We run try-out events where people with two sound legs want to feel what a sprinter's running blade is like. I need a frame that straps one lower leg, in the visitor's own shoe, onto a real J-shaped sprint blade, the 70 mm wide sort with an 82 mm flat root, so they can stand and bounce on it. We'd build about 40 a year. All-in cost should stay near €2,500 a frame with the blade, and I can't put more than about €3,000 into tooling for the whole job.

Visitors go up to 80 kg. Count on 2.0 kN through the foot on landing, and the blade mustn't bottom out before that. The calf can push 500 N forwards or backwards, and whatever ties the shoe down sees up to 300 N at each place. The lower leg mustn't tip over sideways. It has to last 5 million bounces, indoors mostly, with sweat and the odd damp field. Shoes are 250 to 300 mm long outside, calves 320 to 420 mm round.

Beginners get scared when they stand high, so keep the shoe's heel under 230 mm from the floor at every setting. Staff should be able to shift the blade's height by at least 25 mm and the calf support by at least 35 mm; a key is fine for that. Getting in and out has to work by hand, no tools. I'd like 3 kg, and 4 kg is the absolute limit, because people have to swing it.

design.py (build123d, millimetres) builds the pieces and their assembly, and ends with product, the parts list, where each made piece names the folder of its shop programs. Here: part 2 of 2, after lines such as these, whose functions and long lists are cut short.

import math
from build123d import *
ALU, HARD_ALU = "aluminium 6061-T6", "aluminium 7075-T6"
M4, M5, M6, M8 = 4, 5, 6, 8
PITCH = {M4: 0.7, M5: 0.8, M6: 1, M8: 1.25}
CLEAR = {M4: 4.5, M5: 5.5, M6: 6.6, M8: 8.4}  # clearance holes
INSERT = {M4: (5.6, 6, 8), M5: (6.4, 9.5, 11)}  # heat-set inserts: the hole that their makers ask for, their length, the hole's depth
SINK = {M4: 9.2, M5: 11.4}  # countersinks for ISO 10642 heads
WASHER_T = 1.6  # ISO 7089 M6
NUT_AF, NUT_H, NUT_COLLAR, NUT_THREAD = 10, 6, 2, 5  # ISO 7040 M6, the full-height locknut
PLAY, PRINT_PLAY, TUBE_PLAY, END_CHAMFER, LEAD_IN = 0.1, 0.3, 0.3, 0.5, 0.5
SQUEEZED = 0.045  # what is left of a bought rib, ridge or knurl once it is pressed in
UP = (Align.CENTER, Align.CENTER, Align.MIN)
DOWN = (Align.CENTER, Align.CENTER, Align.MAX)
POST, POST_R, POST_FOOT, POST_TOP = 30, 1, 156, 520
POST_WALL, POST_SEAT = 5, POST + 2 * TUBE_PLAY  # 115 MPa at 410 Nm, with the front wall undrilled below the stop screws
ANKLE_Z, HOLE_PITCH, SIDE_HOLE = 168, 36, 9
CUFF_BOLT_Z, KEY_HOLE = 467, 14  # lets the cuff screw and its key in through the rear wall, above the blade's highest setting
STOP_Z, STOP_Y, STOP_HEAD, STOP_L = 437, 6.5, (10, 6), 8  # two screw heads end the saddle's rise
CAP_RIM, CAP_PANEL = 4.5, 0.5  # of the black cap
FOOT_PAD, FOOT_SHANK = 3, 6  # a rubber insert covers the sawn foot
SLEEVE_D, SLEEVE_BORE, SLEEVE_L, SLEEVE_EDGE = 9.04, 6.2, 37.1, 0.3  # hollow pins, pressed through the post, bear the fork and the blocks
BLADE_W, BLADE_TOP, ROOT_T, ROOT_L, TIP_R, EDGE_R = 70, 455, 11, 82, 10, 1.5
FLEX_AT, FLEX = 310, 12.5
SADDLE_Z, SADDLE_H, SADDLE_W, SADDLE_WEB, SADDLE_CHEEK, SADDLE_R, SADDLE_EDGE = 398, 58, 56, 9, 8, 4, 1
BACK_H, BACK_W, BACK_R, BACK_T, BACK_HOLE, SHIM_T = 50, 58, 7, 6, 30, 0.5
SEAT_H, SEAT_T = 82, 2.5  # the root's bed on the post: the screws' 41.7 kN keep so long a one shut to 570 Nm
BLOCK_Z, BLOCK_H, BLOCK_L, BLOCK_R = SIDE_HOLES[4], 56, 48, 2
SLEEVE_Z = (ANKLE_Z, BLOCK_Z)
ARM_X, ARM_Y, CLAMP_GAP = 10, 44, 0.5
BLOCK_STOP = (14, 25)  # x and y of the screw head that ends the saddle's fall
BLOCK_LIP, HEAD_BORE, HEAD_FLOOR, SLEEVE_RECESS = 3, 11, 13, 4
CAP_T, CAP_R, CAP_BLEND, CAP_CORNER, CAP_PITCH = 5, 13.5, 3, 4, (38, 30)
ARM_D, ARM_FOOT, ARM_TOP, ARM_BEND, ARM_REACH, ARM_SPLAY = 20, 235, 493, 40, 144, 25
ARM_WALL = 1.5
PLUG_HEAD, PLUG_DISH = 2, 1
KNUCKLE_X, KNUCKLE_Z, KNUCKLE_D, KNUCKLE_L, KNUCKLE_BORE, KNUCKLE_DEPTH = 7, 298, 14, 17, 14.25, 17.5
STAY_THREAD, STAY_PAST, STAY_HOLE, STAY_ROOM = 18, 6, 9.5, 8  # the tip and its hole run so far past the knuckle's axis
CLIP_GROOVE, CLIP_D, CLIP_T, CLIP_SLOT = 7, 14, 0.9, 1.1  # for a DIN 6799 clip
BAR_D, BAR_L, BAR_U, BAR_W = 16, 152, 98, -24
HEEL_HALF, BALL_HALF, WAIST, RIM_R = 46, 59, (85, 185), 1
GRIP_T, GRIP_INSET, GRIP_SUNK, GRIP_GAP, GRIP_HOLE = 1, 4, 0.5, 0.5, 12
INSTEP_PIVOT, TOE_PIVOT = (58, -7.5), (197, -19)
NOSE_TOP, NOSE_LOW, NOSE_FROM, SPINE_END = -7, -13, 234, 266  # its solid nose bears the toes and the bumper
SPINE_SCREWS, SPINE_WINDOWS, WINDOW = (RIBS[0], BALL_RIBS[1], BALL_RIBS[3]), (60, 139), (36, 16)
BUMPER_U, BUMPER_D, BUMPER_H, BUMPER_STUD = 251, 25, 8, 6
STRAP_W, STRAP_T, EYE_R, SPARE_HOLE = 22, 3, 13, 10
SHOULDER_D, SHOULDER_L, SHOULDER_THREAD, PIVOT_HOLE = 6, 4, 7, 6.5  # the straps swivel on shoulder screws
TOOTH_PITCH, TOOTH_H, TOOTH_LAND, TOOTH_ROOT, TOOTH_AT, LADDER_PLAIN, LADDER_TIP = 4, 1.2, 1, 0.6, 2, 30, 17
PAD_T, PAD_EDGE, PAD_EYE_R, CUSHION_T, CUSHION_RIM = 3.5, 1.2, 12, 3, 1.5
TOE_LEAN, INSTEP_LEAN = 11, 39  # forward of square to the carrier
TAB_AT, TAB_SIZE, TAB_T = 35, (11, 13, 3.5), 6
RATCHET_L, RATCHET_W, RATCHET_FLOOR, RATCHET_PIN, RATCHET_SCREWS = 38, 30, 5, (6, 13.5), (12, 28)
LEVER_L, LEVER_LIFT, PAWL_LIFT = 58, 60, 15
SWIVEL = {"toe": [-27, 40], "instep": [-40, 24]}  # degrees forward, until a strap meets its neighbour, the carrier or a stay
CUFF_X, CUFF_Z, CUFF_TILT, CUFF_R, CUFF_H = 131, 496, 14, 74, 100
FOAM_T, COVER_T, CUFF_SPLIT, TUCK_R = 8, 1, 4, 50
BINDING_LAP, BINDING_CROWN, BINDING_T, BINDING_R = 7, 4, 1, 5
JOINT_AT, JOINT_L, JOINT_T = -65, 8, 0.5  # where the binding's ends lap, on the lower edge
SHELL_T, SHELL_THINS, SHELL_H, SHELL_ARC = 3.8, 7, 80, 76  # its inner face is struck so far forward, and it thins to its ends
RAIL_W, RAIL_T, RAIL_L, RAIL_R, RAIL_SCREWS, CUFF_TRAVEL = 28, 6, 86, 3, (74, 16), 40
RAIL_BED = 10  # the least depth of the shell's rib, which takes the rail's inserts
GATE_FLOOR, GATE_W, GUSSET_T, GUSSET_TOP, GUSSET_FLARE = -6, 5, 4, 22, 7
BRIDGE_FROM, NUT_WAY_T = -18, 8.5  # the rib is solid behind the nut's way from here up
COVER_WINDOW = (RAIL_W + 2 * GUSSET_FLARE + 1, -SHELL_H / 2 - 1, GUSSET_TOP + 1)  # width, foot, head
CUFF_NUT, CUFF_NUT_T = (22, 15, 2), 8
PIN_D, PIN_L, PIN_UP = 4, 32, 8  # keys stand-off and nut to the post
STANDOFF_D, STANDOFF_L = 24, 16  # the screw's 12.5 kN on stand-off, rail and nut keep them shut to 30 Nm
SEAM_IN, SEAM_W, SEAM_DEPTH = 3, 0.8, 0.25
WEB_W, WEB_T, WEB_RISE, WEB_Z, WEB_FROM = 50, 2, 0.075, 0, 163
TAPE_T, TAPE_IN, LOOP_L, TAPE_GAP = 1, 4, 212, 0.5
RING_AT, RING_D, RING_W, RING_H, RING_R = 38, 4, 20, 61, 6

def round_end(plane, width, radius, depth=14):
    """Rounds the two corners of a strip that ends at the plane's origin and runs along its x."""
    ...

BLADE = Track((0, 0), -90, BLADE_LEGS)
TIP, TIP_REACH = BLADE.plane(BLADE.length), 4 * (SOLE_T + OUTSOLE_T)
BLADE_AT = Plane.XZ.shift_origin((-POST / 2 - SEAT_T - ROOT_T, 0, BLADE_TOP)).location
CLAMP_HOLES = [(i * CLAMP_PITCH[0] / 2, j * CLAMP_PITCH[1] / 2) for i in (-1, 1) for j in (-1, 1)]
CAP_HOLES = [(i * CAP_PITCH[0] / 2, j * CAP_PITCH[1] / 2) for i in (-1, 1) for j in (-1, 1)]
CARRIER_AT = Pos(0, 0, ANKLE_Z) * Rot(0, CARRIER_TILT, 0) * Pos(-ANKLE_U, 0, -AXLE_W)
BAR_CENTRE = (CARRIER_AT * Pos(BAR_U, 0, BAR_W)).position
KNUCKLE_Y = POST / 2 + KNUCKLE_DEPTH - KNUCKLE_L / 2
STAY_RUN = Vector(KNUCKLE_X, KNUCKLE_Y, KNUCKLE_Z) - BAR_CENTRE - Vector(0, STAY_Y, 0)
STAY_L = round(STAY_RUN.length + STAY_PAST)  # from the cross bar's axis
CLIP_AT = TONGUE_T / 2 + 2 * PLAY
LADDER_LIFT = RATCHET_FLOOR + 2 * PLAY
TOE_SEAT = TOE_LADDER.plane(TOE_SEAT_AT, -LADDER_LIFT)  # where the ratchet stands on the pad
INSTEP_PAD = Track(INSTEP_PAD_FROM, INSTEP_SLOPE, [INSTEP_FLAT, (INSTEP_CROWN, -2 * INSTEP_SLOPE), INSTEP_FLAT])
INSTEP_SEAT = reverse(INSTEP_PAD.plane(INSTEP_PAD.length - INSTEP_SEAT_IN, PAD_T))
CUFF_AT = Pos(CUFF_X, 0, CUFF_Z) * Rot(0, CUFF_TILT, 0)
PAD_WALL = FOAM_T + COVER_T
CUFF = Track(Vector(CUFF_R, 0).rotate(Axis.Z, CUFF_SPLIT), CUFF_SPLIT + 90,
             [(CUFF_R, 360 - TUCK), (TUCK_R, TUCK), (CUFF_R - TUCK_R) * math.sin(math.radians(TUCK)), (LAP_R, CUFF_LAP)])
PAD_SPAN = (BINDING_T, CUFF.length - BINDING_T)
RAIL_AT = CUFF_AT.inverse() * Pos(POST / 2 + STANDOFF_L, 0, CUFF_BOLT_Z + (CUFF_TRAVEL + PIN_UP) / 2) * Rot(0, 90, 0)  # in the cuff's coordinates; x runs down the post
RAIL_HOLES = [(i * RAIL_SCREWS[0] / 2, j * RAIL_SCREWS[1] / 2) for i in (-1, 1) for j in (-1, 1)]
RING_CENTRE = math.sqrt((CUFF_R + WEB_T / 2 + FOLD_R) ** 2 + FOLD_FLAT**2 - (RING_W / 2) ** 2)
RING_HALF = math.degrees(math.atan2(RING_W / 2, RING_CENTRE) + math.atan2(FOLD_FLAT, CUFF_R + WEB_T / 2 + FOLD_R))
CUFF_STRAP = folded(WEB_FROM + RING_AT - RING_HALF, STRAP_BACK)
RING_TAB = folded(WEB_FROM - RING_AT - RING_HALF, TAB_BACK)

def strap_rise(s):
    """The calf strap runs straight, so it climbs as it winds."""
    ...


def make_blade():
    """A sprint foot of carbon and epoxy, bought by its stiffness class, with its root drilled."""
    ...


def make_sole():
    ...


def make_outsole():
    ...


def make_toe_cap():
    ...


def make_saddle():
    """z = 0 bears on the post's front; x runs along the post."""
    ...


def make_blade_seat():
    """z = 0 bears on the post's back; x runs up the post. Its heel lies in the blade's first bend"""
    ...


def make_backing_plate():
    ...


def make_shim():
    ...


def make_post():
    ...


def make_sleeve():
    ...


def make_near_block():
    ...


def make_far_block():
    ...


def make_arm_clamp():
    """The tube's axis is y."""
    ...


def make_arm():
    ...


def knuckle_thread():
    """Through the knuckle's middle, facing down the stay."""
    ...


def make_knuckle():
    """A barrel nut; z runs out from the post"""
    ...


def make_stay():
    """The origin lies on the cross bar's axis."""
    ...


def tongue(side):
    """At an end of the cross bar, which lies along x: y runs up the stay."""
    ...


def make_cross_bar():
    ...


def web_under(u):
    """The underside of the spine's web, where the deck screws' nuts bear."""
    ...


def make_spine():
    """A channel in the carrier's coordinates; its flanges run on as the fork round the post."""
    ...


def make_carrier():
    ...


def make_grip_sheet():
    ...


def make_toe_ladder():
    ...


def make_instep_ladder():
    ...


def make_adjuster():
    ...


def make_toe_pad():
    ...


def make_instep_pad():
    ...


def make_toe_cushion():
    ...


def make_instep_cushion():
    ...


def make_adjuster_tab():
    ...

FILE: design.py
# Cuff

def make_cuff_pad():
    with BuildPart() as pad:
        extrude(CUFF.band(COVER_T, PAD_WALL, *PAD_SPAN), CUFF_H / 2, both=True)
    return pad.part


def make_cuff_cover():
    width, foot, head = COVER_WINDOW
    with BuildPart() as cover:
        extrude(CUFF.band(0, COVER_T, *PAD_SPAN), CUFF_H / 2, both=True)
        with Locations((-CUFF_R, 0, foot)):
            Box(RAIL_W, width, head - foot, align=UP, mode=Mode.SUBTRACT)
    return cover.part


def make_cuff_shell():
    """A stiffener between pad and cover, with a rib that holds the rail parallel to the post"""
    outer, bed, (bore, _, depth) = CUFF_R - COVER_T, Plane(RAIL_AT).offset(RAIL_T), INSERT[M4]
    nut_way = (CUFF_TRAVEL + CUFF_NUT[0] + 1, CUFF_NUT[1] + 2 * PRINT_PLAY)
    with BuildPart() as shell:
        with BuildSketch(bed.offset(NUT_WAY_T)):
            Rectangle(*nut_way)
        extrude(amount=CUFF_R / 2)
        split(bisect_by=Plane.XY.offset(BRIDGE_FROM))
        with BuildSketch(Plane.XY.offset(-SHELL_H / 2)):  # the rib flares into the shell
            flank, foot = RAIL_W / 2, -math.sqrt(outer**2 - (RAIL_W / 2 + GUSSET_FLARE) ** 2)
            Polygon((-outer - GUSSET_T - 2 * GATE_W, flank), (foot, flank + GUSSET_FLARE), (foot + SHELL_T, flank), align=None)
            mirror(about=Plane.XZ)
        extrude(amount=SHELL_H / 2 + GUSSET_TOP)
        split(bisect_by=Plane(bed.from_local_coords((RAIL_R - RAIL_L / 2, 0)), z_dir=bed.x_dir))  # the flares end under the rib's rounded top
        with BuildSketch(bed):
            RectangleRounded(RAIL_L, RAIL_W, RAIL_R)
            Rectangle(*nut_way, mode=Mode.SUBTRACT)
        extrude(amount=CUFF_R / 2)
        with BuildSketch(Plane.XZ):  # the gate leaves a gusset on the shell
            gusset, wall, low = -outer - GUSSET_T, -outer - GUSSET_T - GATE_W, GATE_FLOOR + GATE_W / 2
            with BuildLine():
                Polyline((gusset, low), (-outer, GUSSET_TOP), (SHELL_T - outer, CUFF_H), (wall, CUFF_H), (wall, low))
                ThreePointArc((wall, low), (gusset - GATE_W / 2, GATE_FLOOR), (gusset, low))
            make_face()
        revolve(axis=Axis.Z, mode=Mode.SUBTRACT)
        Cylinder(outer - SHELL_T / 2, 2 * CUFF_H, mode=Mode.SUBTRACT)
        with Locations((0, 0, -SHELL_H / 2)):  # room for the cover and the binding
            Cylinder(CUFF_R + 1.5 * BINDING_T, CUFF_H, align=DOWN, mode=Mode.SUBTRACT)
        with BuildSketch(bed):
            RectangleRounded(RAIL_L, RAIL_W, RAIL_R)
            split(bisect_by=Plane.YZ.offset(nut_way[0] / 2))
        extrude(amount=RAIL_BED)
        with BuildSketch():
            Circle(outer)
            with Locations((SHELL_THINS, 0)):
                Circle(outer - SHELL_T + SHELL_THINS, mode=Mode.SUBTRACT)
            Polygon((0, 0), *[Vector(-2 * outer, 0).rotate(Axis.Z, side * SHELL_ARC / 2) for side in (-1, 1)], align=None, mode=Mode.INTERSECT)
        extrude(amount=SHELL_H / 2, both=True)
        with Locations(bed), Locations(*RAIL_HOLES):
            Cylinder(bore / 2, depth, align=UP, mode=Mode.SUBTRACT)
    return shell.part


def rail_blank():
    """The screw meets the slot's lower end, the pin its upper end."""
    with BuildSketch(mode=Mode.PRIVATE) as blank:
        RectangleRounded(RAIL_L, RAIL_W, RAIL_R)
        with Locations(((M8 - PIN_D) / 4, 0)):
            SlotOverall(CUFF_TRAVEL + PIN_UP + (PIN_D + M8) / 2 + 4 * PLAY, CLEAR[M8], mode=Mode.SUBTRACT)
    return blank.sketch


def make_cuff_rail():
    """z = 0 slides on the stand-off"""
    with BuildPart() as rail:
        extrude(rail_blank(), RAIL_T)
        with Locations(*[Plane(hole, z_dir=(0, 0, -1)) for hole in RAIL_HOLES]):
            CounterSinkHole(CLEAR[M4] / 2, SINK[M4] / 2, counter_sink_angle=90)
    return rail.part


def make_cuff_nut():
    with BuildPart() as nut:
        with BuildSketch():
            with Locations((PIN_UP / 2, 0)):
                RectangleRounded(*CUFF_NUT)
        extrude(amount=CUFF_NUT_T)
        Hole(M8 / 2)
        with Locations((PIN_UP, 0)):
            Hole(PIN_D / 2 + PLAY)
    return nut.part


def make_standoff():
    with BuildPart() as standoff:
        Cylinder(STANDOFF_D / 2, STANDOFF_L, align=UP)
        chamfer(standoff.edges().filter_by(GeomType.CIRCLE), END_CHAMFER)
        Hole(CLEAR[M8] / 2)
        with Locations((PIN_UP, 0)):
            Hole(PIN_D / 2)
    return standoff.part


def stitched(thick):
    """The section of webbing or tape, with a seam along each edge."""
    with BuildSketch(mode=Mode.PRIVATE) as section:
        Rectangle(WEB_W, thick)
        with GridLocations(WEB_W - 2 * SEAM_IN, thick, 2, 2):
            Rectangle(SEAM_W, 2 * SEAM_DEPTH, mode=Mode.SUBTRACT)
    return lambda s: section.face()


def make_cuff_strap():
    """Webbing; the hook tape on its outer turn holds on the loop tape of its inner one."""
    with BuildPart() as strap:
        for sections in CUFF_STRAP.sections(stitched(WEB_T), 0, 0, CUFF_STRAP.length, strap_rise):
            loft(sections)
    return strap.part


def make_ring_tab():
    with BuildPart() as tab:
        extrude(RING_TAB.band(-WEB_T / 2, WEB_T / 2), WEB_W / 2, both=True)
    return tab.part


# Bought parts

def make_cuff_ring():
    middle = RectangleRounded(RING_W, RING_H, RING_R).wire()
    with BuildPart() as ring:
        with BuildSketch(Plane(middle @ 0, z_dir=middle % 0)):
            Circle(RING_D / 2)
        sweep(path=middle)
    return ring.part


def tape(s0, s1):
    with BuildPart(mode=Mode.PRIVATE) as strip:
        for sections in CUFF_STRAP.sections(stitched(TAPE_T), -(WEB_T + TAPE_T) / 2, s0, s1, strap_rise):
            loft(sections)
    return strip.part


def make_loop_tape():
    """A cross seam holds it down, above the binding's joint."""
    seam = (CUFF_R + WEB_T / 2) * math.radians(WEB_FROM + JOINT_AT)
    with BuildPart() as strip:
        add(tape(TAPE_IN, TAPE_IN + LOOP_L))
        with Locations(CUFF_STRAP.plane(seam, -WEB_T / 2 - TAPE_T)):
            Box(SEAM_W, 2 * CUFF_H, 3 * SEAM_DEPTH, mode=Mode.SUBTRACT)
    return strip.part


def make_hook_tape():
    return tape(TAPE_IN + LOOP_L + TAPE_GAP, CUFF_STRAP.length - TAPE_IN)


def make_tab_tape():
    """Loop tape on the ring's tab: on slim calves it takes the strap's tail, beyond the gate"""
    with BuildPart() as strip:
        extrude(RING_TAB.band(-WEB_T / 2 - TAPE_T, -WEB_T / 2, TAPE_IN, RING_TAB.start(3)), WEB_W / 2, both=True)
    return strip.part


def bound(thick, s0, s1):
    """The pad with tape of that thickness over it, between two places along it."""
    with BuildPart(mode=Mode.PRIVATE) as padded:
        extrude(CUFF.band(-thick, PAD_WALL + thick, s0, s1), CUFF_H / 2 + BINDING_CROWN + thick - BINDING_T, both=True)
        ends = [CUFF.point(s, PAD_WALL / 2) for s in (s0, s1)]
        rims = padded.faces().filter_by(Axis.Z).edges()
        fillet([e for e in rims if all(math.dist(tuple(e @ 0.5)[:2], tuple(end)[:2]) > PLAY for end in ends)], BINDING_R)
    return padded.part


def make_binding():
    """One tape, all round the pad's edge."""
    joint, bare = CUFF_R * math.radians(360 + JOINT_AT - CUFF_SPLIT), CUFF_H / 2 - BINDING_LAP
    with BuildPart() as binding:
        add(bound(BINDING_T + JOINT_T, joint, joint + JOINT_L))
        split(bisect_by=Plane.XY.offset(-bare), keep=Keep.BOTTOM)
        add(bound(BINDING_T, 0, CUFF.length))
        extrude(CUFF.band(0, PAD_WALL, *PAD_SPAN), CUFF_H / 2, both=True, mode=Mode.SUBTRACT)
        extrude(CUFF.band(-BINDING_T - PLAY, PAD_WALL + BINDING_T + PLAY, BINDING_LAP, CUFF.length - BINDING_LAP), bare, both=True, mode=Mode.SUBTRACT)
    return binding.part


def make_ratchet_base():
    """Stands on z = 0; the ladder runs through it along +x."""
    pin_x, pin_z = RATCHET_PIN
    with BuildPart() as base:
        with BuildSketch(Plane.XZ) as side:
            Polygon((0, 0), (RATCHET_L, 0), (RATCHET_L, 8), (pin_x + 6, pin_z + 4), (0, pin_z + 4), align=None)
            fillet(side.vertices().group_by(Axis.Y)[-1], 4)
        extrude(amount=RATCHET_W / 2, both=True)
        with Locations((0, 0, RATCHET_FLOOR)):
            Box(3 * RATCHET_L, RATCHET_W - 3, 2 * pin_z, align=UP, mode=Mode.SUBTRACT)
        with Locations(Plane.XZ), Locations(RATCHET_PIN):
            Cylinder(1.5, RATCHET_W)
            with Locations((0, 0, RATCHET_W / 2 + 0.5), (0, 0, -RATCHET_W / 2 - 0.5)):
                Cylinder(3, 1)
        with Locations(*[(x, 0, RATCHET_FLOOR) for x in RATCHET_SCREWS]):
            Hole(2, RATCHET_FLOOR)
    return base.part


def make_ratchet_lever():
    """About its pin, which is y."""
    wide = RATCHET_W - 3.4
    with BuildPart() as lever:
        with BuildSketch(Plane.XZ):
            Circle(4.6)
            with PolarLocations(0, 3, 140, 114):
                Polygon((4, -1.8), (6, 0.6), (4, 1), align=None)
            with BuildLine():
                Polyline((0, 4.6), (0, -2), (28, 0), (LEVER_L, -1), (LEVER_L, 1.5))
                ThreePointArc((LEVER_L, 1.5), (28, 5), (0, 4.6))
            make_face()
            Circle(1.6, mode=Mode.SUBTRACT)
        extrude(amount=wide / 2, both=True)
        add(round_end(Plane.XY.shift_origin((LEVER_L, 0, 0)), wide, 12), mode=Mode.SUBTRACT)
        with BuildSketch():
            with Locations((4, 0)):
                SlotOverall(50, 18)
            with Locations((LEVER_L - 13, 0)):
                RegularPolygon(6, 6)
                with PolarLocations(9.8, 6, 70, 264):
                    RegularPolygon(3, 3, rotation=180)
        extrude(amount=10, both=True, mode=Mode.SUBTRACT)
    return lever.part


def make_ratchet_pawl():
    """About the same pin; its tooth lies in the ladder, and its lip is lifted to free it."""
    root = LADDER_LIFT + STRAP_T - TOOTH_H - RATCHET_PIN[1]
    tooth = TOOTH_AT + 5 * TOOTH_PITCH - RATCHET_PIN[0]
    with BuildPart() as pawl:
        with BuildSketch(Plane.XZ):
            Circle(4.4)
            with BuildLine():
                Polyline((0, 4.4), (0, -3), (tooth - 5, -3), (tooth - 0.5, root), (tooth, root), (tooth, 0), (26, 4), (26, 7))
                ThreePointArc((26, 7), (13, 6.8), (0, 4.4))
            make_face()
            Circle(1.6, mode=Mode.SUBTRACT)
        extrude(amount=8.6, both=True)
        add(round_end(Plane.XY.shift_origin((26, 0, 0)), 17.2, 8), mode=Mode.SUBTRACT)
    return pawl.part


def make_post_cap():
    bore = POST - 2 * POST_WALL
    with BuildPart() as cap:
        with BuildSketch():
            RectangleRounded(POST, POST, 2)
        extrude(amount=5)
        chamfer(cap.faces().sort_by(Axis.Z)[-1].edges(), 1.9)
        with BuildSketch(cap.faces().sort_by(Axis.Z)[-1]):  # a sunk panel inside its rim
            RectangleRounded(POST - 2 * CAP_RIM, POST - 2 * CAP_RIM, 1)
        extrude(amount=-CAP_PANEL, mode=Mode.SUBTRACT)
        Box(bore - 2, bore - 2, 14, align=DOWN)
        with Locations((0, 0, -4), (0, 0, -8), (0, 0, -12)):
            Box(bore + 2 * SQUEEZED, bore + 2 * SQUEEZED, 1)
        with Locations((0, 0, 2)):
            Box(bore - 6, bore - 6, 16, align=DOWN, mode=Mode.SUBTRACT)
    return cap.part


def make_post_foot():
    bore = POST - 2 * POST_WALL
    with BuildPart() as foot:
        with BuildSketch():
            RectangleRounded(POST, POST, 2)
        extrude(amount=-FOOT_PAD)
        fillet(foot.faces().sort_by(Axis.Z)[0].edges(), 1.9)
        Box(bore - 2, bore - 2, FOOT_SHANK, align=UP)
        with Locations((0, 0, 2), (0, 0, 4.5)):
            Box(bore + 2 * SQUEEZED, bore + 2 * SQUEEZED, 1)
    return foot.part


def make_arm_plug():
    bore = ARM_D / 2 - ARM_WALL
    with BuildPart() as plug:
        Cylinder(ARM_D / 2 - PLAY, PLUG_HEAD, align=UP)
        fillet(plug.edges().sort_by(Axis.Z)[-1], 0.9)
        with Locations((0, 0, PLUG_HEAD)):  # dished inside its rim
            Cone(bore - 2 * PLUG_DISH, bore - PLUG_DISH / 2, PLUG_DISH, align=DOWN, mode=Mode.SUBTRACT)
        Cylinder(bore, 2, align=DOWN)
        Cylinder(bore - 1.2, 12, align=DOWN)
        with Locations((0, 0, -5), (0, 0, -8), (0, 0, -11)):
            Cylinder(bore + SQUEEZED, 1)
        with Locations((0, 0, -1)):
            Cylinder(bore - 2.6, 11, align=DOWN, mode=Mode.SUBTRACT)
    return plug.part


def make_pin():
    with BuildPart() as pin:
        Cylinder(PIN_D / 2, PIN_L, align=UP)
        chamfer(pin.edges().filter_by(GeomType.CIRCLE), 0.3)
        with Locations((0, 0, PIN_L / 2)):
            Cylinder(PIN_D / 2 + SQUEEZED, PIN_L / 3)
    return pin.part


def make_bumper():
    with BuildPart() as bumper:
        Cylinder(BUMPER_D / 2, BUMPER_H, align=DOWN)
        fillet(bumper.edges().sort_by(Axis.Z)[0], 1)
        Cylinder(M6 / 2, BUMPER_STUD, align=UP)
    return bumper.part


def heat_insert(d):
    """As it sits once its knurl is melted in."""
    bore, length, _ = INSERT[d]
    return washer(d, bore + 2 * SQUEEZED, length, DOWN)


def screw(d, length, head, across, high, key):
    """A socket screw with a "cap", "button" or "sunk" head."""
    with BuildPart() as part:
        Cylinder(d / 2, length, align=DOWN)
        chamfer(part.edges().sort_by(Axis.Z)[0], d / 10)
        if head == "sunk":
            Cone(d / 2, across / 2, high, align=DOWN)
        else:
            Cylinder(across / 2, high, align=UP)
            fillet(part.edges().sort_by(Axis.Z)[-1], 0.85 * high if head == "button" else d / 10)
        with BuildSketch(Plane.XY.offset(0 if head == "sunk" else high)):
            RegularPolygon(key / 2, 6, major_radius=False)
        extrude(amount=-0.55 * high, mode=Mode.SUBTRACT)
    return part.part


def make_strap_screw():
    """Its shoulder seats on z = 0."""
    with BuildPart() as part:
        with Locations((0, 0, SHOULDER_L)):
            add(screw(M5, SHOULDER_L + SHOULDER_THREAD, "button", 10, 2.5, 3))
        Cylinder(SHOULDER_D / 2, SHOULDER_L, align=UP)
    return part.part


def nut(d, flats, high, collar=0):
    with BuildPart() as part:
        with BuildSketch():
            RegularPolygon(flats / 2, 6, major_radius=False)
        extrude(amount=high)
        if collar:
            Cone(flats / 2, 0.4 * flats, high + collar, align=UP)
        Hole(d / 2)
    return part.part


def washer(bore, outside, thick, align=UP):
    with BuildPart() as part:
        Cylinder(outside / 2, thick, align=align)
        Hole(bore / 2)
    return part.part


def make_clip():
    with BuildPart() as clip:
        with BuildSketch():
            Circle(CLIP_D / 2)
            Circle(CLIP_GROOVE / 2, mode=Mode.SUBTRACT)
            Polygon((0, 3), (0, -3), (8, -3.3), (8, 3.3), align=None, mode=Mode.SUBTRACT)
        extrude(amount=CLIP_T)
    return clip.part


def facing(x, y, z, way, x_dir=None):
    return Plane((x, y, z), x_dir=x_dir, z_dir=way).location


def spot(place, x=0, y=0, z=0):
    return [round(v, 3) for v in (place * Pos(x, y, z)).position]


def way(place, x=0, y=0, z=1):
    return [round(v, 5) for v in (place * Pos(x, y, z)).position - place.position]


def copies(name, *numbers):
    return [f"{name}-{n}" for n in numbers]


if __name__ == "__main__":
    SIDES = (-1, 1)  # near, far
    FLIP = Rot(180, 0, 0)
    saddle_at = facing(POST / 2, 0, SADDLE_Z, (1, 0, 0), (0, 0, 1))
    back_at = facing(-POST / 2, 0, SADDLE_Z, (-1, 0, 0), (0, 0, 1))
    behind = SEAT_T + ROOT_T + SHIM_T + BACK_T
    block_at = [facing(0, side * POST / 2, BLOCK_Z, (0, side, 0), (1, 0, 0)) for side in SIDES]
    clamp_at = [at * Pos(ARM_X, 0, ARM_Y - POST / 2) for at in block_at]
    arm_at = [Pos(ARM_X, side * ARM_Y, ARM_FOOT) * Rot(0, 0, side * ARM_SPLAY) for side in SIDES]
    plug_at = [at * end for end in (Pos(ARM_REACH, 0, ARM_TOP - ARM_FOOT) * Rot(0, 90, 0), FLIP) for at in arm_at]
    bar_at = Plane(BAR_CENTRE, x_dir=(0, 1, 0), z_dir=Vector(0, 1, 0).cross(STAY_RUN)).location
    stay_at = [bar_at * tongue(side) * Rot(-90, 0, 0) * Rot(0, 0, 90 - 90 * side) for side in SIDES]
    knuckle_at = [facing(KNUCKLE_X, side * KNUCKLE_Y, KNUCKLE_Z, (0, side, 0), (-STAY_RUN.X, 0, -STAY_RUN.Z)) for side in SIDES]
    stop_at = [*[Pos(BLOCK_STOP[0], side * BLOCK_STOP[1], BLOCK_Z + BLOCK_H / 2) for side in SIDES], *[facing(POST / 2, side * STOP_Y, STOP_Z, (1, 0, 0)) for side in SIDES]]
    ankle_at = [facing(0, side * SLEEVE_L / 2, ANKLE_Z, (0, side, 0)) for side in SIDES]
    deck_at = [CARRIER_AT * Pos(u, 0, -GRIP_SUNK - PLAY) for u in SPINE_SCREWS]
    deck_nut_at = [CARRIER_AT * Pos(u, 0, web_under(u)) * FLIP for u in SPINE_SCREWS]
    toe_at, instep_at = (CARRIER_AT * Pos(u, 0, w) * Rot(0, lean, 0) * Plane.YZ.location for (u, w), lean in ((TOE_PIVOT, TOE_LEAN), (INSTEP_PIVOT, INSTEP_LEAN)))
    pivot_at = [at * facing(side * half, 0, 0, (side, 0, 0)) for at, half in ((toe_at, BALL_HALF), (instep_at, HEEL_HALF)) for side in SIDES]
    ratchet_at = [toe_at * TOE_SEAT.location, instep_at * INSTEP_SEAT.location]
    pin_at = [at * Pos(RATCHET_PIN[0], 0, RATCHET_PIN[1]) for at in ratchet_at]
    tab_at = instep_at * INSTEP_PAD.plane(TAB_AT, PAD_T + STRAP_T).location
    ratchet_screw_at = [at * Pos(x, 0, PLAY - PAD_T) * FLIP for at in ratchet_at for x in RATCHET_SCREWS]
    cuff_bolt_at = facing(POST / 2, 0, CUFF_BOLT_Z, (1, 0, 0), (0, 0, 1))
    rail_at = CUFF_AT * RAIL_AT
    ring_at = CUFF_AT * Rot(0, 0, RING_AT) * Pos(0, 0, WEB_Z)

    sleeve, clamp, arm, plug = make_sleeve(), make_arm_clamp(), make_arm(), make_arm_plug()
    knuckle, stay, clip = make_knuckle(), make_stay(), make_clip()
    base, lever, pawl = make_ratchet_base(), make_ratchet_lever(), make_ratchet_pawl()
    cap_m6 = {length: screw(6, length, "cap", 10, 6, 5) for length in (STOP_L, 50, 55, 70)}
    sunk_m4 = {length: screw(4, length, "sunk", 8.96, 2.48, 2.5) for length in (8, 12)}
    button_m5, deck_screw = screw(5, 12, "button", 9.5, 2.75, 3), screw(5, 25, "sunk", 11.2, 3.1, 3)
    locknut_m6, locknut_m5 = nut(M6, NUT_AF, NUT_H, NUT_COLLAR), nut(5, 8, 4.7, 1.5)
    washer_m6, insert, rail_insert, strap_screw = washer(6.4, 12, WASHER_T), heat_insert(M5), heat_insert(M4), make_strap_screw()

    assembly = Compound(children=[
        Pos(0, 0, POST_FOOT) * make_post(),  # Post-1
        Pos(0, 0, POST_TOP) * make_post_cap(),  # Post cap-1
        Pos(0, 0, POST_FOOT) * make_post_foot(),  # Post foot-1
        *[facing(0, 0, z, (0, 1, 0)) * sleeve for z in SLEEVE_Z],  # Sleeve
        BLADE_AT * make_blade(),  # Blade-1
        BLADE_AT * make_sole(),  # Sole-1
        BLADE_AT * make_outsole(),  # Outsole-1
        BLADE_AT * make_toe_cap(),  # Toe cap-1
        saddle_at * make_saddle(),  # Saddle-1
        back_at * make_blade_seat(),  # Blade seat-1
        back_at * Pos(0, 0, SEAT_T + ROOT_T) * make_shim(),  # Shim-1
        back_at * Pos(0, 0, behind - BACK_T) * make_backing_plate(),  # Backing plate-1
        *[saddle_at * Pos(*hole, SADDLE_WEB) * cap_m6[70] for hole in CLAMP_HOLES],  # Blade screw
        *[back_at * Pos(*hole, behind) * locknut_m6 for hole in CLAMP_HOLES],  # Locknut M6
        block_at[0] * make_near_block(),  # Near block-1
        block_at[1] * make_far_block(),  # Far block-1
        block_at[0] * Pos(0, 0, HEAD_FLOOR) * cap_m6[55],  # Block bolt-1
        *[at * arm for at in arm_at],  # Arm
        *[at * plug for at in plug_at],  # Arm plug
        *[at * clamp for at in clamp_at],  # Arm clamp
        *[at * Pos(*hole, CLAMP_GAP + CAP_T) * button_m5 for at in clamp_at for hole in CAP_HOLES],  # Clamp screw
        *[at * knuckle for at in knuckle_at],  # Knuckle
        *[at * cap_m6[STOP_L] for at in stop_at],  # Stop screw
        *[at * stay for at in stay_at],  # Stay
        *[at * Pos(0, 0, CLIP_AT) * Rot(0, 0, 180) * clip for at in stay_at],  # Clip
        bar_at * make_cross_bar(),  # Cross bar-1
        CARRIER_AT * make_spine(),  # Spine-1
        ankle_at[0] * Pos(0, 0, WASHER_T) * cap_m6[50],  # Cross bolt-1
        *[at * washer_m6 for at in ankle_at],  # Washer M6
        ankle_at[1] * Pos(0, 0, WASHER_T) * locknut_m6,  # Locknut M6-5
        CARRIER_AT * make_carrier(),  # Carrier-1
        CARRIER_AT * Pos(0, 0, -GRIP_SUNK) * make_grip_sheet(),  # Grip sheet-1
        CARRIER_AT * Pos(BUMPER_U, 0, NOSE_LOW) * make_bumper(),  # Bumper-1
        *[at * deck_screw for at in deck_at],  # Deck screw
        *[at * locknut_m5 for at in deck_nut_at],  # Locknut M5
        *[at * insert for at in pivot_at],  # Insert
        *[at * strap_screw for at in pivot_at],  # Strap screw
        toe_at * make_toe_ladder(),  # Toe ladder-1
        toe_at * make_toe_pad(),  # Toe pad-1
        toe_at * make_toe_cushion(),  # Toe cushion-1
        instep_at * make_adjuster(),  # Adjuster-1
        instep_at * make_instep_pad(),  # Instep pad-1
        instep_at * make_instep_cushion(),  # Instep cushion-1
        instep_at * Rot(0, 180, 0) * make_instep_ladder(),  # Instep ladder-1
        tab_at * make_adjuster_tab(),  # Adjuster tab-1
        tab_at * Pos(0, 0, PLAY - PAD_T - STRAP_T) * FLIP * sunk_m4[12],  # Tab screw-1
        *[at * base for at in ratchet_at],  # Ratchet base
        *[at * lever for at in pin_at],  # Ratchet lever
        *[at * pawl for at in pin_at],  # Ratchet pawl
        *[at * sunk_m4[8] for at in ratchet_screw_at],  # Ratchet screw
        cuff_bolt_at * make_standoff(),  # Standoff-1
        cuff_bolt_at * Pos(PIN_UP, 0, 1 - POST_WALL) * make_pin(),  # Cuff pin-1
        cuff_bolt_at * Pos(0, 0, -POST_WALL) * FLIP * screw(8, 35, "cap", 13, 8, 6),  # Cuff screw-1
        cuff_bolt_at * Pos(0, 0, STANDOFF_L + RAIL_T) * make_cuff_nut(),  # Cuff nut-1
        rail_at * make_cuff_rail(),  # Cuff rail-1
        *[rail_at * Pos(*hole, PLAY) * FLIP * sunk_m4[12] for hole in RAIL_HOLES],  # Rail screw
        *[rail_at * Pos(*hole, RAIL_T) * FLIP * rail_insert for hole in RAIL_HOLES],  # Rail insert
        CUFF_AT * make_cuff_shell(),  # Cuff shell-1
        CUFF_AT * make_cuff_pad(),  # Cuff pad-1
        CUFF_AT * make_cuff_cover(),  # Cuff cover-1
        CUFF_AT * make_binding(),  # Binding-1
        ring_at * Rot(0, 0, -RING_HALF) * make_cuff_strap(),  # Cuff strap-1
        ring_at * Rot(0, 0, -RING_HALF) * make_loop_tape(),  # Loop tape-1
        ring_at * Rot(0, 0, -RING_HALF) * make_hook_tape(),  # Hook tape-1
        ring_at * Rot(0, 0, RING_HALF) * FLIP * make_ring_tab(),  # Ring tab-1
        ring_at * Rot(0, 0, RING_HALF) * FLIP * make_tab_tape(),  # Tab tape-1

        ring_at * Plane.YZ.offset(RING_CENTRE).location * make_cuff_ring(),  # Cuff ring-1
    ])

    def made(name, material, finish, **more):
        return {name: {"folder": name.lower().replace(" ", "_"), "material": material, "finish": finish, **more}}

    def thread(d, male, start, end):
        return {"male": male, "d": d, "pitch": PITCH[d], "from": start, "to": end}

    def bought_insert(d, knurl, grams):
        bore, length, _ = INSERT[d]
        return {"bought": f"brass heat-set insert M{d} x {length}, {knurl} over the knurl, for a {bore} hole", "material": "brass C360", "finish": "brass", "grams": grams,
                "threads": [thread(d, False, [0, 0, 0], [0, 0, -length])]}

    def put(names, way_in, travel):
        return {"put": names, "from": way_in, "travel": travel}

    def threaded(name):
        return {"put": [name], "in_place": "threaded"}

    def ratchet_steps(n):
        seat = ratchet_at[n - 1]
        return [put([f"Ratchet {part}-{n}" for part in ("base", "lever", "pawl")], way(seat), 30), put(copies("Ratchet screw", 2 * n - 1, 2 * n), way(seat, z=-1), 15)]

    NEAR, FAR, FRONT, BACK, ABOVE, BELOW = [0, -1, 0], [0, 1, 0], [1, 0, 0], [-1, 0, 0], [0, 0, 1], [0, 0, -1]
    ARMS, STRAPS = ((1, "near"), (2, "far")), ((1, "toe"), (2, "instep"))
    ARM_RANGE = [BLOCK_Z + BLOCK_H / 2 - ARM_TOP + ARM_BEND - 1, BLOCK_Z + BLOCK_H / 2 - ARM_FOOT]
    HEIGHT_RANGE = [BLOCK_Z + BLOCK_H / 2 + STOP_HEAD[1] - SADDLE_Z + SADDLE_H / 2, STOP_Z - STOP_HEAD[0] / 2 - SADDLE_Z - SADDLE_H / 2]
    FITTING = {"height": HEIGHT_RANGE[0], "cuff": -CUFF_TRAVEL, "near arm.turn": -30, "far arm.turn": 30, "near arm.slide": -30, "far arm.slide": -30}
    flex_root = BLADE.point(FLEX_AT, 6)
    BRIGHT, BLACK = "aluminium", "black anodised"
    RATCHET = "snowboard ratchet buckle for a 22 mm ladder, spring-loaded lever and pawl"
    product = {
        "name": "Try-on running blade",
        "yearly": 40,
        "pieces": {
            "Blade": {"bought": f"carbon sprint blade (prosthetic running foot), J type, {BLADE_W} wide, 44 N/mm, root drilled", "material": "carbon fibre and epoxy laminate",
                      "finish": "#2b2b2d plastic", "grams": 750},
            **made("Sole", "foam", "#f4f0e6 plastic"),
            **made("Outsole", "rubber", "#e6dcc8 rubber"),
            **made("Toe cap", "PA12", "#7fe8ae plastic"),
            **made("Saddle", HARD_ALU, BLACK),
            **made("Blade seat", ALU, BRIGHT),
            **made("Shim", "phenolic laminate", "#3a342c plastic"),
            **made("Backing plate", HARD_ALU, BLACK),
            **made("Post", ALU, BRIGHT),
            **made("Sleeve", "stainless steel 420", "stainless steel"),  # quenched and tempered bar
            **made("Near block", ALU, BRIGHT),
            **made("Far block", ALU, BRIGHT),
            **made("Arm", ALU, BRIGHT),
            **made("Arm clamp", ALU, BRIGHT),
            **made("Knuckle", "stainless steel 303", "stainless steel", threads=[thread(M8, False, *[spot(knuckle_thread().location, z=end * KNUCKLE_D / 2) for end in SIDES])]),
            **made("Stay", "alloy steel 42CrMo4", "zinc steel", threads=[thread(M8, True, [0, 0, STAY_L], [0, 0, STAY_L - STAY_THREAD])]),  # quenched and tempered bar
            **made("Cross bar", HARD_ALU, BLACK),
            **made("Spine", HARD_ALU, BLACK),
            **made("Carrier", "PA12", "#4a4a52 plastic"),
            **made("Grip sheet", "rubber", "#3c3836 rubber"),
            **made("Toe pad", "PA12", "#46464c plastic"),
            **made("Toe cushion", "foam", "#2e2e32 plastic"),
            **made("Adjuster", "PA12", "#55555a plastic"),
            **made("Adjuster tab", ALU, "#4a4a50 paint"),
            **made("Instep pad", "PA12", "#55555a plastic"),
            **made("Instep cushion", "foam", "#2e2e32 plastic"),
            **made("Standoff", ALU, BLACK),
            **made("Cuff rail", HARD_ALU, BLACK),
            **made("Cuff nut", "stainless steel 304", "stainless steel"),
            **made("Cuff shell", "PA12", "black plastic"),
            **made("Cuff pad", "foam", "#38363a plastic"),
            **made("Cuff cover", "fabric", "#3a3838 fabric"),  # loop velour: the hook tape also holds where it climbs off the inner turn
            **made("Cuff strap", "fabric", "#464646 fabric"),
            **made("Ring tab", "fabric", "#464646 fabric"),
            "Cuff ring": {"bought": "welded rectangular ring 57 x 16 x 4", "material": "stainless steel 304", "finish": "stainless steel", "grams": 15},
            "Post cap": {"bought": f"ribbed insert for {POST} x {POST} x {POST_WALL} tube", "material": "HDPE", "finish": "black plastic", "grams": 6},
            "Post foot": {"bought": f"ribbed rubber foot for {POST} x {POST} x {POST_WALL} tube", "material": "rubber", "finish": "black rubber", "grams": 6},
            "Arm plug": {"bought": "ribbed plug for 20 x 1.5 tube", "material": "HDPE", "finish": "#77757a plastic", "grams": 2},
            "Binding": {"bought": "padded edge binding, 25 mm nylon tape", "material": "fabric", "finish": "#4c4848 fabric", "grams": 15},
            **{name: {"bought": f"sew-on {kind} tape, {WEB_W} wide", "material": "fabric", "finish": "#3a3838 fabric", "grams": grams}
               for name, kind, grams in (("Loop tape", "loop", 3), ("Hook tape", "hook", 5), ("Tab tape", "loop", 3))},
            "Ratchet base": {"bought": RATCHET, "material": "aluminium A380", "finish": "#55555c paint", "grams": 16,
                             "threads": [thread(M4, False, [x, 0, 0], [x, 0, RATCHET_FLOOR]) for x in RATCHET_SCREWS]},
            "Ratchet lever": {"bought": RATCHET, "material": "aluminium A380", "finish": "chrome", "grams": 9},
            "Ratchet pawl": {"bought": RATCHET, "material": "PA6-GF30", "finish": "#4c566c plastic", "grams": 4},
            "Toe ladder": {"bought": "snowboard ladder strap 22 x 200, 4 mm pitch", "material": "TPU", "finish": "#50545f plastic", "grams": 13},
            "Instep ladder": {"bought": "snowboard ladder strap 22 x 160, 4 mm pitch", "material": "TPU", "finish": "#50545f plastic", "grams": 10},
            "Cuff pin": {"bought": f"centre-grooved pin {PIN_D} x {PIN_L}, ISO 8742", "material": "stainless steel 303", "finish": "stainless steel", "grams": 3},
            "Bumper": {"bought": f"rubber buffer {BUMPER_D} x {BUMPER_H}, 70 Shore A, with an M6 x {BUMPER_STUD} stud", "material": "rubber", "finish": "black rubber", "grams": 11,
                       "threads": [thread(M6, True, [0, 0, 0], [0, 0, BUMPER_STUD])]},
            # Screws are class 10.9; they and the stays have a nylon locking patch where they have no locknut
            "Blade screw": {"bought": "ISO4762 M6x70 class 10.9", "finish": "zinc steel"},  # 12.5 Nm over the nut's drag; set before the cuff is lowered
            "Block bolt": {"bought": "ISO4762 M6x55", "finish": "zinc steel"},  # 8 Nm
            "Cross bolt": {"bought": "ISO4762 M6x50", "finish": "zinc steel"},  # 5 Nm; it only keeps the fork on its sleeve
            "Stop screw": {"bought": f"ISO4762 M6x{STOP_L}", "finish": "zinc steel"},  # 3 Nm
            "Cuff screw": {"bought": "ISO4762 M8x35", "finish": "zinc steel"},  # 20 Nm
            "Clamp screw": {"bought": "ISO7380 M5x12", "finish": "zinc steel"},  # 2.5 Nm
            "Strap screw": {"bought": f"low-head shoulder screw {SHOULDER_D} x {SHOULDER_L}, M5 x {SHOULDER_THREAD}", "material": "bolt steel 23MnB4", "finish": "zinc steel", "grams": 3,
                            "threads": [thread(M5, True, [0, 0, 0], [0, 0, -SHOULDER_THREAD])]},  # 1 Nm
            "Deck screw": {"bought": "ISO10642 M5x25", "finish": "zinc steel"},  # 1.2 Nm
            "Tab screw": {"bought": "ISO10642 M4x12", "finish": "zinc steel"},
            "Rail screw": {"bought": "ISO10642 M4x12", "finish": "zinc steel"},  # 1.2 Nm
            "Ratchet screw": {"bought": "ISO10642 M4x8", "finish": "zinc steel"},
            # Its proof load is 20.9 kN, above the screw's 16.7; a blade screw's 10.4 kN, with a quarter more for scatter and the stride's 0.9, comes to 13.9
            "Locknut M6": {"bought": "full-height nylon-insert locknut M6, ISO 7040, property class 10", "material": "bolt steel 23MnB4", "finish": "zinc steel", "grams": 3,
                           "threads": [thread(M6, False, [0, 0, 0], [0, 0, NUT_THREAD])]},
            "Locknut M5": {"bought": "ISO7040 M5"},
            "Washer M6": {"bought": "ISO7089 M6"},
            "Insert": bought_insert(M5, 7.1, 1.3),
            "Rail insert": bought_insert(M4, 6.3, 0.7),
            "Clip": {"bought": f"DIN6799 {CLIP_GROOVE}"},
        },
        "bodies": {
            "frame": [],
            "blade": ["Blade-1", "Saddle-1", "Blade seat-1", "Shim-1", "Backing plate-1", *copies("Blade screw", 1, 2, 3, 4), *copies("Locknut M6", 1, 2, 3, 4)],
            "tread": ["Sole-1", "Outsole-1", "Toe cap-1"],
            "cuff": ["Cuff shell-1", "Cuff pad-1", "Cuff cover-1", "Binding-1", "Cuff strap-1", "Loop tape-1", "Hook tape-1", "Ring tab-1", "Tab tape-1", "Cuff ring-1",
                     "Cuff rail-1", *copies("Rail screw", 1, 2, 3, 4), *copies("Rail insert", 1, 2, 3, 4)],
            **{f"{side} arm": [f"Arm-{n}", *copies("Arm plug", n, n + 2)] for n, side in ARMS},
            "toe strap": ["Toe pad-1", "Toe cushion-1", "Toe ladder-1", "Ratchet base-1", *copies("Ratchet screw", 1, 2)],
            "instep strap": ["Instep pad-1", "Instep cushion-1", "Instep ladder-1", "Adjuster-1", "Adjuster tab-1", "Tab screw-1", "Ratchet base-2", *copies("Ratchet screw", 3, 4)],
            **{f"{strap} {part}": [f"Ratchet {part}-{n}"] for n, strap in STRAPS for part in ("lever", "pawl")},
        },
        "joins": [
            ["Sole-1", "Blade-1", "glue"], ["Outsole-1", "Sole-1", "glue"], ["Toe cap-1", "Blade-1", "glue"], ["Toe cap-1", "Sole-1", "glue"],
            ["Blade seat-1", "Blade-1", "glue"],  # bedded in epoxy, so that it can't fret the laminate
            ["Grip sheet-1", "Carrier-1", "glue"], ["Post cap-1", "Post-1", "press"], ["Post foot-1", "Post-1", "press"],
            ["Cross bar-1", "Spine-1", "glue"],  # retaining compound, which sets once the stays have squared the bar
            *[[f"Sleeve-{n}", "Post-1", "press"] for n in (1, 2)],
            ["Toe cushion-1", "Toe pad-1", "glue"], ["Instep cushion-1", "Instep pad-1", "glue"],
            # The inserts are knurled, and melted in with a hot tip
            *[[f"{name}-{n}", host, "press"] for name, host in (("Insert", "Carrier-1"), ("Rail insert", "Cuff shell-1")) for n in (1, 2, 3, 4)],
            *[[plug, f"Arm-{n}", "press"] for n in (1, 2) for plug in copies("Arm plug", n, n + 2)],
            *[[f"Clip-{n}", f"Stay-{n}", "snap"] for n in (1, 2)],
            ["Cuff pad-1", "Cuff shell-1", "glue"], ["Cuff cover-1", "Cuff pad-1", "glue"], ["Cuff cover-1", "Cuff shell-1", "glue"],
            ["Binding-1", "Cuff cover-1", "sew"], ["Loop tape-1", "Cuff strap-1", "sew"], ["Hook tape-1", "Cuff strap-1", "sew"],
            ["Cuff strap-1", "Cuff cover-1", "sew"],  # at its rear end only; the rest opens, and stands shut on its tapes
            ["Ring tab-1", "Cuff cover-1", "sew"], ["Tab tape-1", "Ring tab-1", "sew"], ["Cuff pin-1", "Standoff-1", "press"],
        ],
        "joints": [
            # The tip meets the bumper at 2.25 kN as drawn, 2.1 at the top and 2.9 at the bottom; the post's foot stays clear at every setting.
            {"name": "height", "type": "slide", "on": "frame", "moves": "blade", "at": [0, 0, SADDLE_Z], "axis": [0, 0, 1], "range": HEIGHT_RANGE,
             "holds_by": ["Saddle-1", "Post-1"], "lifted": True},
            {"name": "flex", "type": "hinge", "on": "blade", "moves": "tread", "at": spot(BLADE_AT, *flex_root), "axis": NEAR, "range": [0, FLEX], "flexes": "Blade-1"},
            {"name": "cuff", "type": "slide", "on": "frame", "moves": "cuff", "at": spot(cuff_bolt_at, z=STANDOFF_L), "axis": [0, 0, 1], "range": [-CUFF_TRAVEL, 0],
             "holds_by": ["Cuff nut-1", "Cuff rail-1"]},
            *[{"name": f"{side} arm", "type": "turn-slide", "on": "frame", "moves": f"{side} arm", "at": spot(clamp_at[n - 1]), "axis": [0, 0, 1],
               "range": {"slide": ARM_RANGE, "turn": sorted([0, SIDES[n - 1] * 45])}, "comes_out": True, "holds_by": [f"Arm clamp-{n}", f"Arm-{n}"]} for n, side in ARMS],
            *[{"name": f"{strap} swivel", "type": "hinge", "on": "frame", "moves": f"{strap} strap", "at": spot(pivot_at[2 * n - 2]), "axis": FAR, "range": SWIVEL[strap],
               "holds_by": "hand"} for n, strap in STRAPS],
            # The ratchet's own springs shut lever and pawl again
            *[{"name": f"{strap} {part}", "type": "hinge", "on": f"{strap} strap", "moves": f"{strap} {part}", "at": spot(pin_at[n - 1]), "axis": way(pin_at[n - 1], 0, -1, 0),
               "range": [0, lift], "holds_by": "hand"} for n, strap in STRAPS for part, lift in (("lever", LEVER_LIFT), ("pawl", PAWL_LIFT))],
        ],
        "stops": [
            {"joint": "flex", "at": FLEX, "between": ["Toe cap-1", "Bumper-1"]},
            {"joint": "height", "at": HEIGHT_RANGE[0], "between": ["Saddle-1", "Stop screw-1"]},
            {"joint": "height", "at": HEIGHT_RANGE[1], "between": ["Saddle-1", "Stop screw-3"]},
            {"joint": "cuff", "at": 0, "between": ["Cuff rail-1", "Cuff screw-1"]},
            {"joint": "cuff", "at": -CUFF_TRAVEL, "between": ["Cuff rail-1", "Cuff pin-1"]},
            {"joint": "toe swivel", "at": SWIVEL["toe"][1], "between": ["Toe cushion-1", "Carrier-1"]},
            {"joint": "instep swivel", "at": SWIVEL["instep"][1], "between": ["Adjuster-1", "Carrier-1"]},
        ],
        "order": [
            {"put": ["Post-1"]},
            put(["Sleeve-2"], NEAR, 45), put(["Post foot-1"], BELOW, 15),
            *[step for n, side, out, back in ((2, "Far", FAR, NEAR), (1, "Near", NEAR, FAR)) for step in (
                {"group": f"{side} block", "steps": [{"put": [f"{side} block-1"]}, put([f"Knuckle-{n}"], back, 25), put([f"Stop screw-{n}"], ABOVE, 15)]},
                put([f"@{side} block"], out, 30))],
            put(["Block bolt-1"], NEAR, 80), put(copies("Stop screw", 3, 4), FRONT, 15),
            {"group": "toe strap", "steps": [{"put": ["Toe pad-1"]}, put(["Toe cushion-1"], way(toe_at, 0, -1, 0), 50), *ratchet_steps(1)]},
            {"group": "instep strap", "steps": [
                {"put": ["Instep pad-1"]}, put(["Instep cushion-1"], way(instep_at, 0, -1, 0), 75),
                put(["Adjuster-1"], way(tab_at, -1, 0, 0), 60), put(["Adjuster tab-1"], way(tab_at), 15), put(["Tab screw-1"], way(tab_at, z=-1), 15),
                *ratchet_steps(2)]},
            {"group": "foot", "steps": [
                {"put": ["Carrier-1"]},
                put(copies("Insert", 1, 3), NEAR, 20), put(copies("Insert", 2, 4), FAR, 20),
                put(["Spine-1"], way(CARRIER_AT, z=-1), 40), put(copies("Deck screw", 1, 2, 3), way(CARRIER_AT), 30), put(copies("Locknut M5", 1, 2, 3), way(CARRIER_AT, z=-1), 35),
                put(["Cross bar-1"], NEAR, BAR_L), put(["Grip sheet-1"], way(CARRIER_AT), 40), put(["Bumper-1"], way(CARRIER_AT, z=-1), 20),
                put(["@toe strap"], way(toe_at, 0, 1, 0), 40), put(["@instep strap"], way(instep_at, 0, 1, 0), 40),
                threaded("Toe ladder-1"), threaded("Instep ladder-1"),
                put(copies("Strap screw", 1, 3), NEAR, 25), put(copies("Strap screw", 2, 4), FAR, 25)]},
            put(["@foot"], way(CARRIER_AT, 1, 0, 0), 150),
            put(["Sleeve-1"], NEAR, 45), put(["Washer M6-1"], NEAR, 20), put(["Cross bolt-1"], NEAR, 70), put(["Washer M6-2"], FAR, 20), put(["Locknut M6-5"], FAR, 25),
            *[step for n in (1, 2) for step in (put([f"Stay-{n}"], way(stay_at[n - 1], z=-1), STAY_L + 20), put([f"Clip-{n}"], way(stay_at[n - 1], 1, 0, 0), 20))],
            {"group": "spring", "steps": [
                {"put": ["Blade-1"]}, put(["Blade seat-1"], FRONT, 15), put(["Sole-1"], BELOW, 30), put(["Outsole-1"], BELOW, 30), put(["Toe cap-1"], way(BLADE_AT * TIP.location), 30)]},
            put(["Saddle-1"], FRONT, 40), put(copies("Blade screw", 1, 2, 3, 4), FRONT, 80), put(["@spring"], BACK, 300),
            put(["Shim-1"], BACK, 30), put(["Backing plate-1"], BACK, 30), put(copies("Locknut M6", 1, 2, 3, 4), BACK, 25),
            {"group": "ring", "steps": [{"put": ["Cuff ring-1"]}, threaded("Ring tab-1"), threaded("Tab tape-1")]},
            {"group": "rail", "steps": [
                {"put": ["Cuff shell-1"]}, put(copies("Rail insert", 1, 2, 3, 4), BACK, 15), put(["Cuff nut-1"], BACK, 20),
                put(["Cuff rail-1"], BACK, 20), put(copies("Rail screw", 1, 2, 3, 4), BACK, 20)]},
            {"group": "calf", "steps": [
                {"put": ["Cuff cover-1"]}, put(["@ring"], way(ring_at, 1, 0, 0), 30), *map(threaded, ("Cuff strap-1", "Loop tape-1", "Hook tape-1")),
                {"put": ["@rail"], "path": [way(CUFF_AT, 55, 0, 0), way(CUFF_AT, 55, 0, 130)]},
                put(["Cuff pad-1"], way(CUFF_AT), CUFF_H + 10), {"put": ["Binding-1"], "in_place": "wound"}]},
            put(["Standoff-1"], FRONT, 30), put(["Cuff pin-1"], FRONT, 35), put(["@calf"], FRONT, 60), put(["Cuff screw-1"], BACK, 70), put(["Post cap-1"], ABOVE, 30),
            *[step for n, out in ((1, NEAR), (2, FAR)) for step in (
                put([f"Arm-{n}"], out, 40), put([f"Arm clamp-{n}"], out, 30), put(copies("Clamp screw", *range(4 * n - 3, 4 * n + 1)), out, 30),
                put([f"Arm plug-{n}"], way(plug_at[n - 1]), 25), put([f"Arm plug-{n + 2}"], BELOW, 20))],
        ],
        "show": [
            {"move": {"toe lever": LEVER_LIFT, "instep lever": LEVER_LIFT}, "seconds": 0.5},
            {"move": {"toe lever": 0, "instep lever": 0}, "seconds": 0.4},
            {"move": FITTING, "seconds": 1},
            {"move": dict.fromkeys(FITTING, 0), "seconds": 1},
            *[{"move": {"flex": stroke}, "seconds": 0.45} for stroke in (FLEX / 2, 0, FLEX, 0, FLEX, 0)],
            *[{"move": {"toe pawl": lift, "instep pawl": lift}, "seconds": 0.3} for lift in (PAWL_LIFT, 0)],
        ],
        "carries": [{"on": ["Grip sheet-1"], "newtons": 2000}],
        "stands": False,  # it is worn
        "spec": {
            "grams": 3000,
            "work": [{"drive": "flex", "by": "foot", "out": "flex", "travel": FLEX}],
            "loads": [{"on": "Cuff shell-1", "newtons": 500, "way": FRONT}, {"on": "Cuff shell-1", "newtons": 500, "way": BACK}, {"on": "Cuff strap-1", "newtons": 500, "way": FRONT},
                      *[{"on": pad, "newtons": 300, "way": way(at, 0, 1, 0)} for pad, at in (("Toe pad-1", toe_at), ("Instep pad-1", instep_at))]],  # a strap swivels into line with its pull
        },
    }
